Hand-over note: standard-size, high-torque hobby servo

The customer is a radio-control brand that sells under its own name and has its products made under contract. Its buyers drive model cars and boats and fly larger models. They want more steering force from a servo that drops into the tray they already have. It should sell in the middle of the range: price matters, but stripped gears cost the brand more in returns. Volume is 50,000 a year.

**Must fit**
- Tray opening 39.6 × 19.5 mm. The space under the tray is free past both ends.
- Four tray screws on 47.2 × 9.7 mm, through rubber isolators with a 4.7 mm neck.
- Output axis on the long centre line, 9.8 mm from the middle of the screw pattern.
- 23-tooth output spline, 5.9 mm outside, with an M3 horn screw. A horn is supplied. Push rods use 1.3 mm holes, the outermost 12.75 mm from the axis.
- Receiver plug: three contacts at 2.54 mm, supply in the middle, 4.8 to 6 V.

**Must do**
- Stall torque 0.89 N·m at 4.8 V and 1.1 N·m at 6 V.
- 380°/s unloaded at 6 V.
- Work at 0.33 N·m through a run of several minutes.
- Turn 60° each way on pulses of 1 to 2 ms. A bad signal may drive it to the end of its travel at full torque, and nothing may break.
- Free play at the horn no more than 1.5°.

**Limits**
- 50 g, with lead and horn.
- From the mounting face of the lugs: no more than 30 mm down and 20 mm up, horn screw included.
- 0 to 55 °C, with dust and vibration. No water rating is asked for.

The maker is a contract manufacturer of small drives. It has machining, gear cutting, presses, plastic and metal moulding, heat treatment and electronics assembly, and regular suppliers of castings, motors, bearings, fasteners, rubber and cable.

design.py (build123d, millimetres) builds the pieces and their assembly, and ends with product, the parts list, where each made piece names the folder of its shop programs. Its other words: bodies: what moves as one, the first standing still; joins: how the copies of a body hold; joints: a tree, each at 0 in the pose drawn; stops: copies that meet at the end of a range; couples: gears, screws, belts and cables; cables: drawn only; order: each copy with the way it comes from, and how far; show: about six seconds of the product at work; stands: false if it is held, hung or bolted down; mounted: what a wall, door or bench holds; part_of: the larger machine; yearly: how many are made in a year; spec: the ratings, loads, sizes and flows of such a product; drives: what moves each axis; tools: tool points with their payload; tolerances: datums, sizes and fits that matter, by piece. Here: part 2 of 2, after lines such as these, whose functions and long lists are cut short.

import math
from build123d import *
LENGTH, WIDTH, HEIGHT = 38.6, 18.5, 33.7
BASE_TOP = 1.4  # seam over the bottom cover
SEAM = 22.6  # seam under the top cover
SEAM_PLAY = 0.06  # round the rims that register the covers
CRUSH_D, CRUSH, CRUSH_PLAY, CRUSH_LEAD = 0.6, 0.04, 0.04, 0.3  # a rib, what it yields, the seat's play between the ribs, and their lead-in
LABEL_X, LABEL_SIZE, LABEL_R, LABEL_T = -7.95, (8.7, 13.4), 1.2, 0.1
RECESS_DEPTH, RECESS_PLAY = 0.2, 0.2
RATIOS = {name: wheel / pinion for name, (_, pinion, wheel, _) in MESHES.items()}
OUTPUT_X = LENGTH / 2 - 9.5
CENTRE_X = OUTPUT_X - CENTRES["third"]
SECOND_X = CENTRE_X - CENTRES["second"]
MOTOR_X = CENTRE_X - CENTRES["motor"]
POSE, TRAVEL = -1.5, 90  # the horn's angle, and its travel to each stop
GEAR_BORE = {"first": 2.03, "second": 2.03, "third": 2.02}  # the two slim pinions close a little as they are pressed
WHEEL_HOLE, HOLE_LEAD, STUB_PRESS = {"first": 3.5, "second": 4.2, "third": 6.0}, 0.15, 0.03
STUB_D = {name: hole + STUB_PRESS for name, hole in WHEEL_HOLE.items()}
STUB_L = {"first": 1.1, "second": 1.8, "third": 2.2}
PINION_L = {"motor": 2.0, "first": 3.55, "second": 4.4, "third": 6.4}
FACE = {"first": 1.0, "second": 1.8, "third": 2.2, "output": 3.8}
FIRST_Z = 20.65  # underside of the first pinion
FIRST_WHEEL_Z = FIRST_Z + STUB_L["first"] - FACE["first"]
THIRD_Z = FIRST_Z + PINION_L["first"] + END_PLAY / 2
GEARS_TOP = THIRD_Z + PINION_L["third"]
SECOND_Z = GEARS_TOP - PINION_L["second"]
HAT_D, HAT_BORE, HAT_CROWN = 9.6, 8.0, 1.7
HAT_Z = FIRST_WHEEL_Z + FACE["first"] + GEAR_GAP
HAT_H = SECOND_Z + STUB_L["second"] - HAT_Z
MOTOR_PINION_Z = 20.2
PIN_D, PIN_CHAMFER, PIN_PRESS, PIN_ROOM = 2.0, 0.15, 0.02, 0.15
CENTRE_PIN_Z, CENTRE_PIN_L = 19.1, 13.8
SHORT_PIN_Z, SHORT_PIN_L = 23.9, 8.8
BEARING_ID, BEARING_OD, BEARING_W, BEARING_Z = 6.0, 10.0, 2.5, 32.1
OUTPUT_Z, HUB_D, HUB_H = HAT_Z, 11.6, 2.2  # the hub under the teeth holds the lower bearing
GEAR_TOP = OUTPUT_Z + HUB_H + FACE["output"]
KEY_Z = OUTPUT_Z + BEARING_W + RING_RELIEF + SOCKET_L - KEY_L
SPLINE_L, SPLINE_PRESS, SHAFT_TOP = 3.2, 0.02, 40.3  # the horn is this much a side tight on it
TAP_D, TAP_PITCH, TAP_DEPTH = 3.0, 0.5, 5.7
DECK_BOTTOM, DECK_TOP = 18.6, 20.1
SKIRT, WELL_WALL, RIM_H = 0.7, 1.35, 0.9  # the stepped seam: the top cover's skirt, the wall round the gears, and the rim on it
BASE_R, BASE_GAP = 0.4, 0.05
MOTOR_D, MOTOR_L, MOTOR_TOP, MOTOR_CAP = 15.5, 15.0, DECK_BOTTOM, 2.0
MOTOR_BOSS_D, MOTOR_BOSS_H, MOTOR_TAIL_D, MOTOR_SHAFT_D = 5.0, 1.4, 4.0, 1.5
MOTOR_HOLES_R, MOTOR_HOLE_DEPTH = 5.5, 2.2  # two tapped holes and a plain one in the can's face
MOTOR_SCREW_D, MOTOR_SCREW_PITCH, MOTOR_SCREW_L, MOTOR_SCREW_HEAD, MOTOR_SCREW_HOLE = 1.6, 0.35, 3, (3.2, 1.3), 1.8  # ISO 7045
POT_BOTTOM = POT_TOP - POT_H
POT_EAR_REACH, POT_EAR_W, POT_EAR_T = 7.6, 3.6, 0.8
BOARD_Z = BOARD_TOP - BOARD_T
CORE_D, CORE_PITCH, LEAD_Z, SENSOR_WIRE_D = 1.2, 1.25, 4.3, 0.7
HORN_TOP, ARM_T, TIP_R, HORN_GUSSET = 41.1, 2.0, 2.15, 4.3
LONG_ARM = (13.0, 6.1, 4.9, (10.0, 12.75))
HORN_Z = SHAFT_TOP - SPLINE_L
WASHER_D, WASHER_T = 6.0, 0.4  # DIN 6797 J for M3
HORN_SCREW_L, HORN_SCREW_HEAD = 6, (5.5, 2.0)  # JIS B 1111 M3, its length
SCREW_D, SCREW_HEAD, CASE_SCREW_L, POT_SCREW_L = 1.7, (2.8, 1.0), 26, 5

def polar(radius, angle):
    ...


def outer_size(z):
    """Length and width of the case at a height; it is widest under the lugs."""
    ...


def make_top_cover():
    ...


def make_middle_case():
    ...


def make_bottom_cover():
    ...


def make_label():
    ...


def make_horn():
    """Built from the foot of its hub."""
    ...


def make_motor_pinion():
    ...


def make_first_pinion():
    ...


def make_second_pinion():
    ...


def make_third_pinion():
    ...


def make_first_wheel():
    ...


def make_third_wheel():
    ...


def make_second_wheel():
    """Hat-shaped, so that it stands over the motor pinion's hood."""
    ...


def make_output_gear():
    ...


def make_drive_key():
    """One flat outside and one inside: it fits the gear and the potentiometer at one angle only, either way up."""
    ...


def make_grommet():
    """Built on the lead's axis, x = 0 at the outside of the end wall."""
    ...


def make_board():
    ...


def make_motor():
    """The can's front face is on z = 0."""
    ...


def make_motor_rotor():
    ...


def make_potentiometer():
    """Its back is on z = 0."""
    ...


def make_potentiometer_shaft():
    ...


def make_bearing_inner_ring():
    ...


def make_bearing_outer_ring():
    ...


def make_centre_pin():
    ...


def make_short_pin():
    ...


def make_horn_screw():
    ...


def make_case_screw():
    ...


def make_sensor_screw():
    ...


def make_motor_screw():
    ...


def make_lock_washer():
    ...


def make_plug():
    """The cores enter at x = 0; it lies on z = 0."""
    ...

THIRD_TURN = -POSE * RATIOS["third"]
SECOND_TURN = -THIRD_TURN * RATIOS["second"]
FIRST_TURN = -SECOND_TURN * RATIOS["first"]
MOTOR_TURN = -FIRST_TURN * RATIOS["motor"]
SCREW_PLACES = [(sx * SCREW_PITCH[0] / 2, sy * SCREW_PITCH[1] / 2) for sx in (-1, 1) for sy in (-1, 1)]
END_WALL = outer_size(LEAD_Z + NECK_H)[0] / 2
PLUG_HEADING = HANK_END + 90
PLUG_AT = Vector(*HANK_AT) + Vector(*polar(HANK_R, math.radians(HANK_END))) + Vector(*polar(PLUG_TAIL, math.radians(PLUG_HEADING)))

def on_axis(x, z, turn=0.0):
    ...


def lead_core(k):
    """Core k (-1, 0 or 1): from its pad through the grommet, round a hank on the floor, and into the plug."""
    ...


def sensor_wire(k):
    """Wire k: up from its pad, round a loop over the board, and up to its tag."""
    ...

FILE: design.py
if __name__ == "__main__":
    case_screw, motor_screw = make_case_screw(), make_motor_screw()
    inner_ring, outer_ring = make_bearing_inner_ring(), make_bearing_outer_ring()
    assembly = Compound(children=[
        Location((0, 0, 0)) * make_middle_case(),  # Middle case-1
        Location((0, 0, 0)) * make_top_cover(),  # Top cover-1
        Location((0, 0, 0)) * make_bottom_cover(),  # Bottom cover-1
        Location((LABEL_X, 0, HEIGHT - RECESS_DEPTH)) * make_label(),  # Label-1
        *[Location((x, y, BASE_TOP - BASE_GAP), (180, 0, 0)) * case_screw for x, y in SCREW_PLACES],  # Case screw
        on_axis(MOTOR_X, MOTOR_TOP) * make_motor(),  # Motor-1
        on_axis(MOTOR_X, MOTOR_TOP) * make_motor_rotor(),  # Motor rotor-1
        *[Location((MOTOR_X, side * MOTOR_HOLES_R, DECK_TOP)) * motor_screw for side in (-1, 1)],  # Motor screw, thread lock
        on_axis(MOTOR_X, MOTOR_PINION_Z, MOTOR_TURN) * make_motor_pinion(),  # Motor pinion-1
        on_axis(CENTRE_X, CENTRE_PIN_Z) * make_centre_pin(),  # Centre pin-1
        on_axis(SECOND_X, SHORT_PIN_Z) * make_short_pin(),  # Short pin-1
        on_axis(CENTRE_X, FIRST_Z, FIRST_TURN) * make_first_pinion(),  # First pinion-1
        on_axis(CENTRE_X, FIRST_WHEEL_Z, FIRST_TURN) * make_first_wheel(),  # First wheel-1
        on_axis(SECOND_X, SECOND_Z, SECOND_TURN) * make_second_pinion(),  # Second pinion-1
        on_axis(SECOND_X, HAT_Z, SECOND_TURN) * make_second_wheel(),  # Second wheel-1
        on_axis(CENTRE_X, GEARS_TOP, THIRD_TURN) * Rotation(180, 0, 0) * make_third_pinion(),  # Third pinion-1
        on_axis(CENTRE_X, GEARS_TOP - STUB_L["third"], THIRD_TURN) * make_third_wheel(),  # Third wheel-1
        on_axis(OUTPUT_X, OUTPUT_Z, POSE) * make_output_gear(),  # Output gear-1
        *[on_axis(OUTPUT_X, z) * inner_ring for z in (BEARING_Z, OUTPUT_Z)],  # Bearing inner ring
        *[on_axis(OUTPUT_X, z) * outer_ring for z in (BEARING_Z, OUTPUT_Z)],  # Bearing outer ring
        on_axis(OUTPUT_X, KEY_Z, POSE) * make_drive_key(),  # Drive key-1
        on_axis(OUTPUT_X, POT_BOTTOM) * make_potentiometer(),  # Potentiometer-1
        on_axis(OUTPUT_X, POT_BOTTOM, POSE) * make_potentiometer_shaft(),  # Potentiometer shaft-1
        Location((OUTPUT_X - POT_EAR_REACH, 0, POT_BOTTOM), (180, 0, 0)) * make_sensor_screw(),  # Sensor screw-1
        Location((0, 0, BOARD_Z)) * make_board(),  # Board-1
        Location((END_WALL, 0, LEAD_Z)) * make_grommet(),  # Grommet-1
        Location(PLUG_AT, (0, 0, PLUG_HEADING)) * make_plug(),  # Plug-1
        on_axis(OUTPUT_X, HORN_Z, POSE) * make_horn(),  # Horn-1
        on_axis(OUTPUT_X, HORN_TOP, POSE) * make_lock_washer(),  # Lock washer-1
        on_axis(OUTPUT_X, HORN_TOP + WASHER_T, 50) * make_horn_screw(),  # Horn screw-1
    ])

CASE_RESIN, CASE_COLOUR = "PBT-GF30", "#3c3f3f plastic"
MOTOR = "brushed iron-core DC motor 15.5 x 15, 6 V, 14600 rpm, 7.4 mN m and 2.65 A at stall, knurled shaft, two M1.6 in its face"
POTENTIOMETER = "servo potentiometer 11 mm, 5k linear, shaft 3 with one flat, 220 degrees"
BEARING = "ball bearing MR106, open, 6 x 10 x 2.5"
ABOVE, BELOW = [0, 0, 1], [0, 0, -1]
STALL, RATED = 1.1, 0.33  # N m on 6 V
ROD_R = LONG_ARM[3][-1]  # the push rod hangs in the outer hole of a long arm
ROD_X, ROD_Y = polar(ROD_R, math.radians(POSE + 90))
ROD_AT, ROD_WAY = [OUTPUT_X + ROD_X, ROD_Y, HORN_TOP - ARM_T / 2], [*polar(1, math.radians(POSE)), 0]


def self_tapping(length):
    return {"bought": f"pan-head screw for plastics {SCREW_D} x {length}, cross recess", "material": "steel", "finish": "zinc steel",
            "threads": [{"male": True, "d": SCREW_D, "pitch": -0.5, "from": [0, 0, 0], "to": [0, 0, -length]}]}


def hinge(name, x, z):
    return {"name": name, "type": "hinge", "on": "case", "moves": name, "at": [x, 0, z], "axis": ABOVE}


def true_position(*points, zone, size=None):
    return [{"at": list(point), "position": zone, **({"size": size} if size else {})} for point in points]


def register(inset):
    """The four faces of the stepped seam, by which the cover's sockets stand over the deck's."""
    x, y = (size / 2 - inset for size in outer_size(SEAM))
    return [{"at": [*place, SEAM + RIM_H / 2], "place": CENTRES_ZONE / 2} for place in ((x, 0), (-x, 0), (0, y), (0, -y))]


# The moulds are cut steel-safe and tuned until every seat lies within 0.05 of its place from the centre pin; each compound gear runs true on its bore.
# At these limits no mesh binds, and none falls to a contact ratio of 1.
CENTRES_ZONE, RUNOUT_ZONE, SOCKET_BAND, SEAT_BAND = 0.1, 0.02, [-0.03, 0.035], [-0.04, 0.06]
TOLERANCES = {
    "Middle case": {"datums": [[0, WIDTH / 2 - SKIRT / 2, SEAM], [CENTRE_X, 0, CENTRE_PIN_Z + 0.6]],
                    "features": true_position((CENTRE_X, 0, CENTRE_PIN_Z + 0.6), (SECOND_X, 0, SHORT_PIN_Z + 0.8), zone=CENTRES_ZONE, size=SOCKET_BAND)
                    + true_position((MOTOR_X + (MOTOR_BOSS_D + CRUSH_PLAY) / 2, 0, MOTOR_TOP + 0.8), zone=CENTRES_ZONE, size=SEAT_BAND)
                    + true_position((OUTPUT_X + (BEARING_ID - CRUSH_PLAY) / 2, 0, OUTPUT_Z + 1), zone=CENTRES_ZONE, size=[-limit for limit in reversed(SEAT_BAND)])
                    + register(SKIRT + SEAM_PLAY)},
    "Top cover": {"datums": [[0, WIDTH / 2 - SKIRT / 2, SEAM], [CENTRE_X, 0, GEARS_TOP + 0.8]],
                  "features": true_position((CENTRE_X, 0, GEARS_TOP + 0.8), (SECOND_X, 0, GEARS_TOP + 0.8), zone=CENTRES_ZONE, size=SOCKET_BAND)
                  + true_position((OUTPUT_X + (BEARING_OD + CRUSH_PLAY) / 2, 0, BEARING_Z + 1), zone=CENTRES_ZONE, size=SEAT_BAND) + register(SKIRT)},
    **{f"{name.capitalize()} pinion": {"datums": [[GEAR_BORE[name] / 2, 0, PINION_L[name] / 2]], "features": true_position((STUB_D[name] / 2, 0, STUB_L[name] / 2), zone=RUNOUT_ZONE)}
       for name in STUB_D},
    **{f"{name.capitalize()} wheel": {"features": true_position((WHEEL_HOLE[name] / 2, 0, z), zone=RUNOUT_ZONE)}
       for name, z in (("first", FACE["first"] / 2), ("second", HAT_H - HAT_CROWN / 2), ("third", FACE["third"] / 2))},
}

product = {
    "name": "High-torque metal-gear hobby servo",
    "yearly": 50000,
    "pieces": {
        "Top cover": {"folder": "top_cover", "material": CASE_RESIN, "finish": CASE_COLOUR},
        "Middle case": {"folder": "middle_case", "material": CASE_RESIN, "finish": CASE_COLOUR},
        "Bottom cover": {"folder": "bottom_cover", "material": CASE_RESIN, "finish": CASE_COLOUR},
        "Label": {"folder": "label", "material": "PET", "finish": "#6f777d plastic"},
        "Horn": {"folder": "horn", "material": "acetal (POM)", "finish": "#e6e6e2 plastic"},
        "Drive key": {"folder": "drive_key", "material": "PA6", "finish": "white plastic"},
        "Grommet": {"folder": "grommet", "material": "rubber NBR", "finish": "black rubber"},
        "Motor pinion": {"folder": "motor_pinion", "material": "brass C360", "finish": "brass"},
        "First wheel": {"folder": "first_wheel", "material": "brass C360", "finish": "brass"},
        "Second wheel": {"folder": "second_wheel", "material": "alloy steel 42CrMo4", "finish": "steel"},
        "Third wheel": {"folder": "third_wheel", "material": "alloy steel 42CrMo4", "finish": "steel"},
        "First pinion": {"folder": "first_pinion", "material": "case-hardening steel 16MnCr5", "finish": "steel"},
        "Second pinion": {"folder": "second_pinion", "material": "case-hardening steel 16MnCr5", "finish": "steel"},
        "Third pinion": {"folder": "third_pinion", "material": "case-hardening steel 16MnCr5", "finish": "steel"},
        "Output gear": {"folder": "output_gear", "material": "alloy steel 42CrMo4", "finish": "blackened steel",
                        "threads": [{"male": False, "d": TAP_D, "pitch": TAP_PITCH, "from": [0, 0, SHAFT_TOP - OUTPUT_Z], "to": [0, 0, SHAFT_TOP - OUTPUT_Z - TAP_DEPTH]}]},
        "Board": {"folder": "board", "material": "FR4", "finish": "green plastic"},
        "Motor": {"bought": MOTOR, "material": "steel", "finish": "zinc steel", "grams": 12.6,
                  "threads": [{"male": False, "d": MOTOR_SCREW_D, "pitch": MOTOR_SCREW_PITCH, "from": [0, side * MOTOR_HOLES_R, 0], "to": [0, side * MOTOR_HOLES_R, -MOTOR_HOLE_DEPTH]}
                              for side in (-1, 1)]},
        "Motor rotor": {"bought": MOTOR, "material": "steel", "finish": "steel", "grams": 0.25},
        "Potentiometer": {"bought": POTENTIOMETER, "material": "PBT", "finish": "black plastic", "grams": 0.9},
        "Potentiometer shaft": {"bought": POTENTIOMETER, "material": "acetal", "finish": "black plastic", "grams": 0.15},
        "Bearing inner ring": {"bought": BEARING, "material": "bearing steel", "finish": "steel", "grams": 0.25},
        "Bearing outer ring": {"bought": BEARING, "material": "bearing steel", "finish": "steel", "grams": 0.35},
        "Centre pin": {"bought": f"hardened and ground steel pin {PIN_D:g} x {CENTRE_PIN_L}, DIN 5402", "material": "hardened steel", "finish": "steel"},
        "Short pin": {"bought": f"hardened and ground steel pin {PIN_D:g} x {SHORT_PIN_L}, sold by length", "material": "hardened steel", "finish": "steel"},
        "Motor screw, thread lock": {"bought": f"ISO7045 M{MOTOR_SCREW_D}x{MOTOR_SCREW_L}"},
        "Case screw": self_tapping(CASE_SCREW_L),
        "Sensor screw": self_tapping(POT_SCREW_L),
        "Horn screw": {"bought": "pan-head screw M3 x 6, JIS B 1111, cross recess", "material": "steel", "finish": "blackened steel",
                       "threads": [{"male": True, "d": TAP_D, "pitch": TAP_PITCH, "from": [0, 0, 0], "to": [0, 0, -HORN_SCREW_L]}]},
        "Lock washer": {"bought": "toothed lock washer M3, DIN 6797 J", "material": "spring steel", "finish": "blackened steel"},
        "Plug": {"bought": "servo plug, 3-way socket, 2.54 mm pitch, 3 A", "material": "PA6", "finish": "black plastic", "grams": 0.5},
    },
    "bodies": {
        "case": ["Middle case-1"],
        # One ring of each bearing is a slip fit that the gear drags round, and the potentiometer's shaft is a push fit between the key's ribs
        "output": ["Output gear-1", "Bearing inner ring-1", "Bearing outer ring-2", "Drive key-1", "Potentiometer shaft-1", "Horn-1", "Lock washer-1", "Horn screw-1"],
        "third gear": ["Third pinion-1", "Third wheel-1"],
        "second gear": ["Second pinion-1", "Second wheel-1"],
        "first gear": ["First pinion-1", "First wheel-1"],
        "rotor": ["Motor rotor-1", "Motor pinion-1"],
    },
    "joins": [
        ["Motor pinion-1", "Motor rotor-1", "press"],
        *[[f"{name} wheel-1", f"{name} pinion-1", "press"] for name in ("First", "Second", "Third")],
        ["Horn-1", "Output gear-1", "press"],
        ["Drive key-1", "Output gear-1", "press"],
        ["Bearing outer ring-1", "Top cover-1", "press"],
        ["Bearing inner ring-2", "Middle case-1", "press"],
        ["Centre pin-1", "Middle case-1", "press"],
        ["Short pin-1", "Middle case-1", "press"],
        ["Board-1", "Motor-1", "solder"],
        ["Label-1", "Top cover-1", "glue"],
    ],
    "joints": [
        {**hinge("output", OUTPUT_X, GEAR_TOP), "range": [-TRAVEL - POSE, TRAVEL - POSE]},  # stop to stop; pulses of 1 to 2 ms use about 60 degrees each way
        hinge("third gear", CENTRE_X, THIRD_Z),
        hinge("second gear", SECOND_X, SECOND_Z),
        hinge("first gear", CENTRE_X, FIRST_Z),
        hinge("rotor", MOTOR_X, MOTOR_TOP),
    ],
    "stops": [{"joint": "output", "at": side * TRAVEL - POSE, "between": ["Output gear-1", "Top cover-1"]} for side in (-1, 1)],
    "couples": [
        {"follows": "third gear", "drive": "output", "ratio": -RATIOS["third"], "between": ["Third pinion-1", "Output gear-1"]},
        {"follows": "second gear", "drive": "third gear", "ratio": -RATIOS["second"], "between": ["Second pinion-1", "Third wheel-1"]},
        {"follows": "first gear", "drive": "second gear", "ratio": -RATIOS["first"], "between": ["First pinion-1", "Second wheel-1"]},
        {"follows": "rotor", "drive": "first gear", "ratio": -RATIOS["motor"], "between": ["Motor pinion-1", "First wheel-1"]},
    ],
    # 226.8:1 at 66% gives 0.89 N m at stall on 4.8 V, and 1.1 N m and 380 degrees a second unloaded on 6 V; the working load is about a third of stall.
    # As on other analog servos, nothing limits the motor's heat: that load is for a model's run of some minutes, and a stall for seconds.
    "drives": [{"joint": "output", "by": ["Motor-1", "Motor rotor-1"], "rated": RATED, "peak": STALL, "speed": 380, "brake": False}],
    "tools": [{"on": "Horn-1", "at": ROD_AT, "payload_kg": round(1000 * RATED / ROD_R / 9.81, 1)}],  # the rod's working pull, given as a weight
    "stands": False,
    "mounted": ["Top cover-1"],  # by its lugs
    "part_of": "radio-controlled model",
    # Supply: one rail of 4.8 to 6 V from the receiver, 2.5 A at stall through lead and bridge, on the red and brown cores to J1; the pulse comes on the orange core.
    # Motor: the bridge Q1 to Q4 (12 A) through its own tabs, soldered in the board at M1.
    # Potentiometer: 2.5 V from the controller U1, and its wiper back to U1, on three wires to J2; the trimmer RV1 under the board sets neutral.
    # There is no holding brake and no stop button: when the pulses end, the drive ends and the low sides short the motor.
    "cables": [
        *[{"d": CORE_D, "finish": f"{colour} plastic", "through": lead_core(k)} for k, colour in ((-1, "orange"), (0, "red"), (1, "brown"))],
        *[{"d": SENSOR_WIRE_D, "finish": "grey plastic", "through": sensor_wire(k)} for k in range(3)],
    ],
    "order": [
        {"put": ["Middle case-1"]},
        {"put": ["Centre pin-1", "Short pin-1"], "from": ABOVE, "travel": 12},
        {"group": "motor", "steps": [{"put": ["Motor-1", "Motor rotor-1"]}, {"put": ["Motor pinion-1"], "from": ABOVE, "travel": 5}]},
        {"put": ["@motor"], "from": BELOW, "travel": 26},
        {"put": [f"Motor screw, thread lock-{n}" for n in (1, 2)], "from": ABOVE, "travel": 8},
        {"put": ["Potentiometer-1", "Potentiometer shaft-1"], "from": BELOW, "travel": 30},  # its three wires hang out of the case
        {"put": ["Sensor screw-1"], "from": BELOW, "travel": 22},
        # The lead, with its plug and grommet on it, and the sensor wires are soldered to the board outside the case; only the motor's tabs are soldered in place
        {"put": ["Board-1", "Grommet-1"], "from": BELOW, "travel": 8},
        {"put": ["Plug-1"], "from": ABOVE, "travel": 30},  # it comes crimped on the lead
        {"group": "first gear", "steps": [{"put": ["First pinion-1"]}, {"put": ["First wheel-1"], "from": BELOW, "travel": 3}]},
        {"put": ["@first gear"], "from": ABOVE, "travel": 14},
        {"group": "second gear", "steps": [{"put": ["Second wheel-1"]}, {"put": ["Second pinion-1"], "from": ABOVE, "travel": 4}]},
        {"put": ["@second gear"], "from": ABOVE, "travel": 12},
        {"put": ["Bearing inner ring-2", "Bearing outer ring-2"], "from": ABOVE, "travel": 12},
        {"group": "output gear", "steps": [{"put": ["Output gear-1"]}, {"put": ["Drive key-1"], "from": BELOW, "travel": 6}]},
        {"put": ["@output gear"], "from": ABOVE, "travel": 12},
        {"group": "third gear", "steps": [{"put": ["Third pinion-1"]}, {"put": ["Third wheel-1"], "from": ABOVE, "travel": 4}]},
        {"put": ["@third gear"], "from": ABOVE, "travel": 18},
        {"group": "top cover", "steps": [{"put": ["Top cover-1"]}, {"put": ["Bearing inner ring-1", "Bearing outer ring-1"], "from": BELOW, "travel": 14}]},
        {"put": ["@top cover"], "from": ABOVE, "travel": 20},  # the train is greased first
        {"put": ["Bottom cover-1"], "from": BELOW, "travel": 6},  # before it goes on, RV1 is turned until a pulse of 1.5 ms centres the output
        {"put": [f"Case screw-{n}" for n in range(1, 5)], "from": BELOW, "travel": 30},
        {"put": ["Label-1"], "from": ABOVE, "travel": 8},
        {"put": ["Horn-1"], "from": ABOVE, "travel": 6},
        {"put": ["Lock washer-1"], "from": ABOVE, "travel": 3},
        {"put": ["Horn screw-1"], "from": ABOVE, "travel": 9},
    ],
    "show": [{"move": {"output": angle - POSE}, "seconds": seconds} for angle, seconds in ((60, 1), (-60, 1.5), (60, 1.5), (-30, 1.2), (POSE, 0.8))],
    "tolerances": TOLERANCES,
    # The watts and the loads are those at stall
    "spec": {"grams": 45.3, "volts": 6, "watts": 15, "celsius": [0, 55],
             "loads": [{"joint": "output", "newton_metres": STALL}, {"on": "Horn-1", "newtons": round(1000 * STALL / ROD_R), "way": ROD_WAY, "at": ROD_AT}]},
}
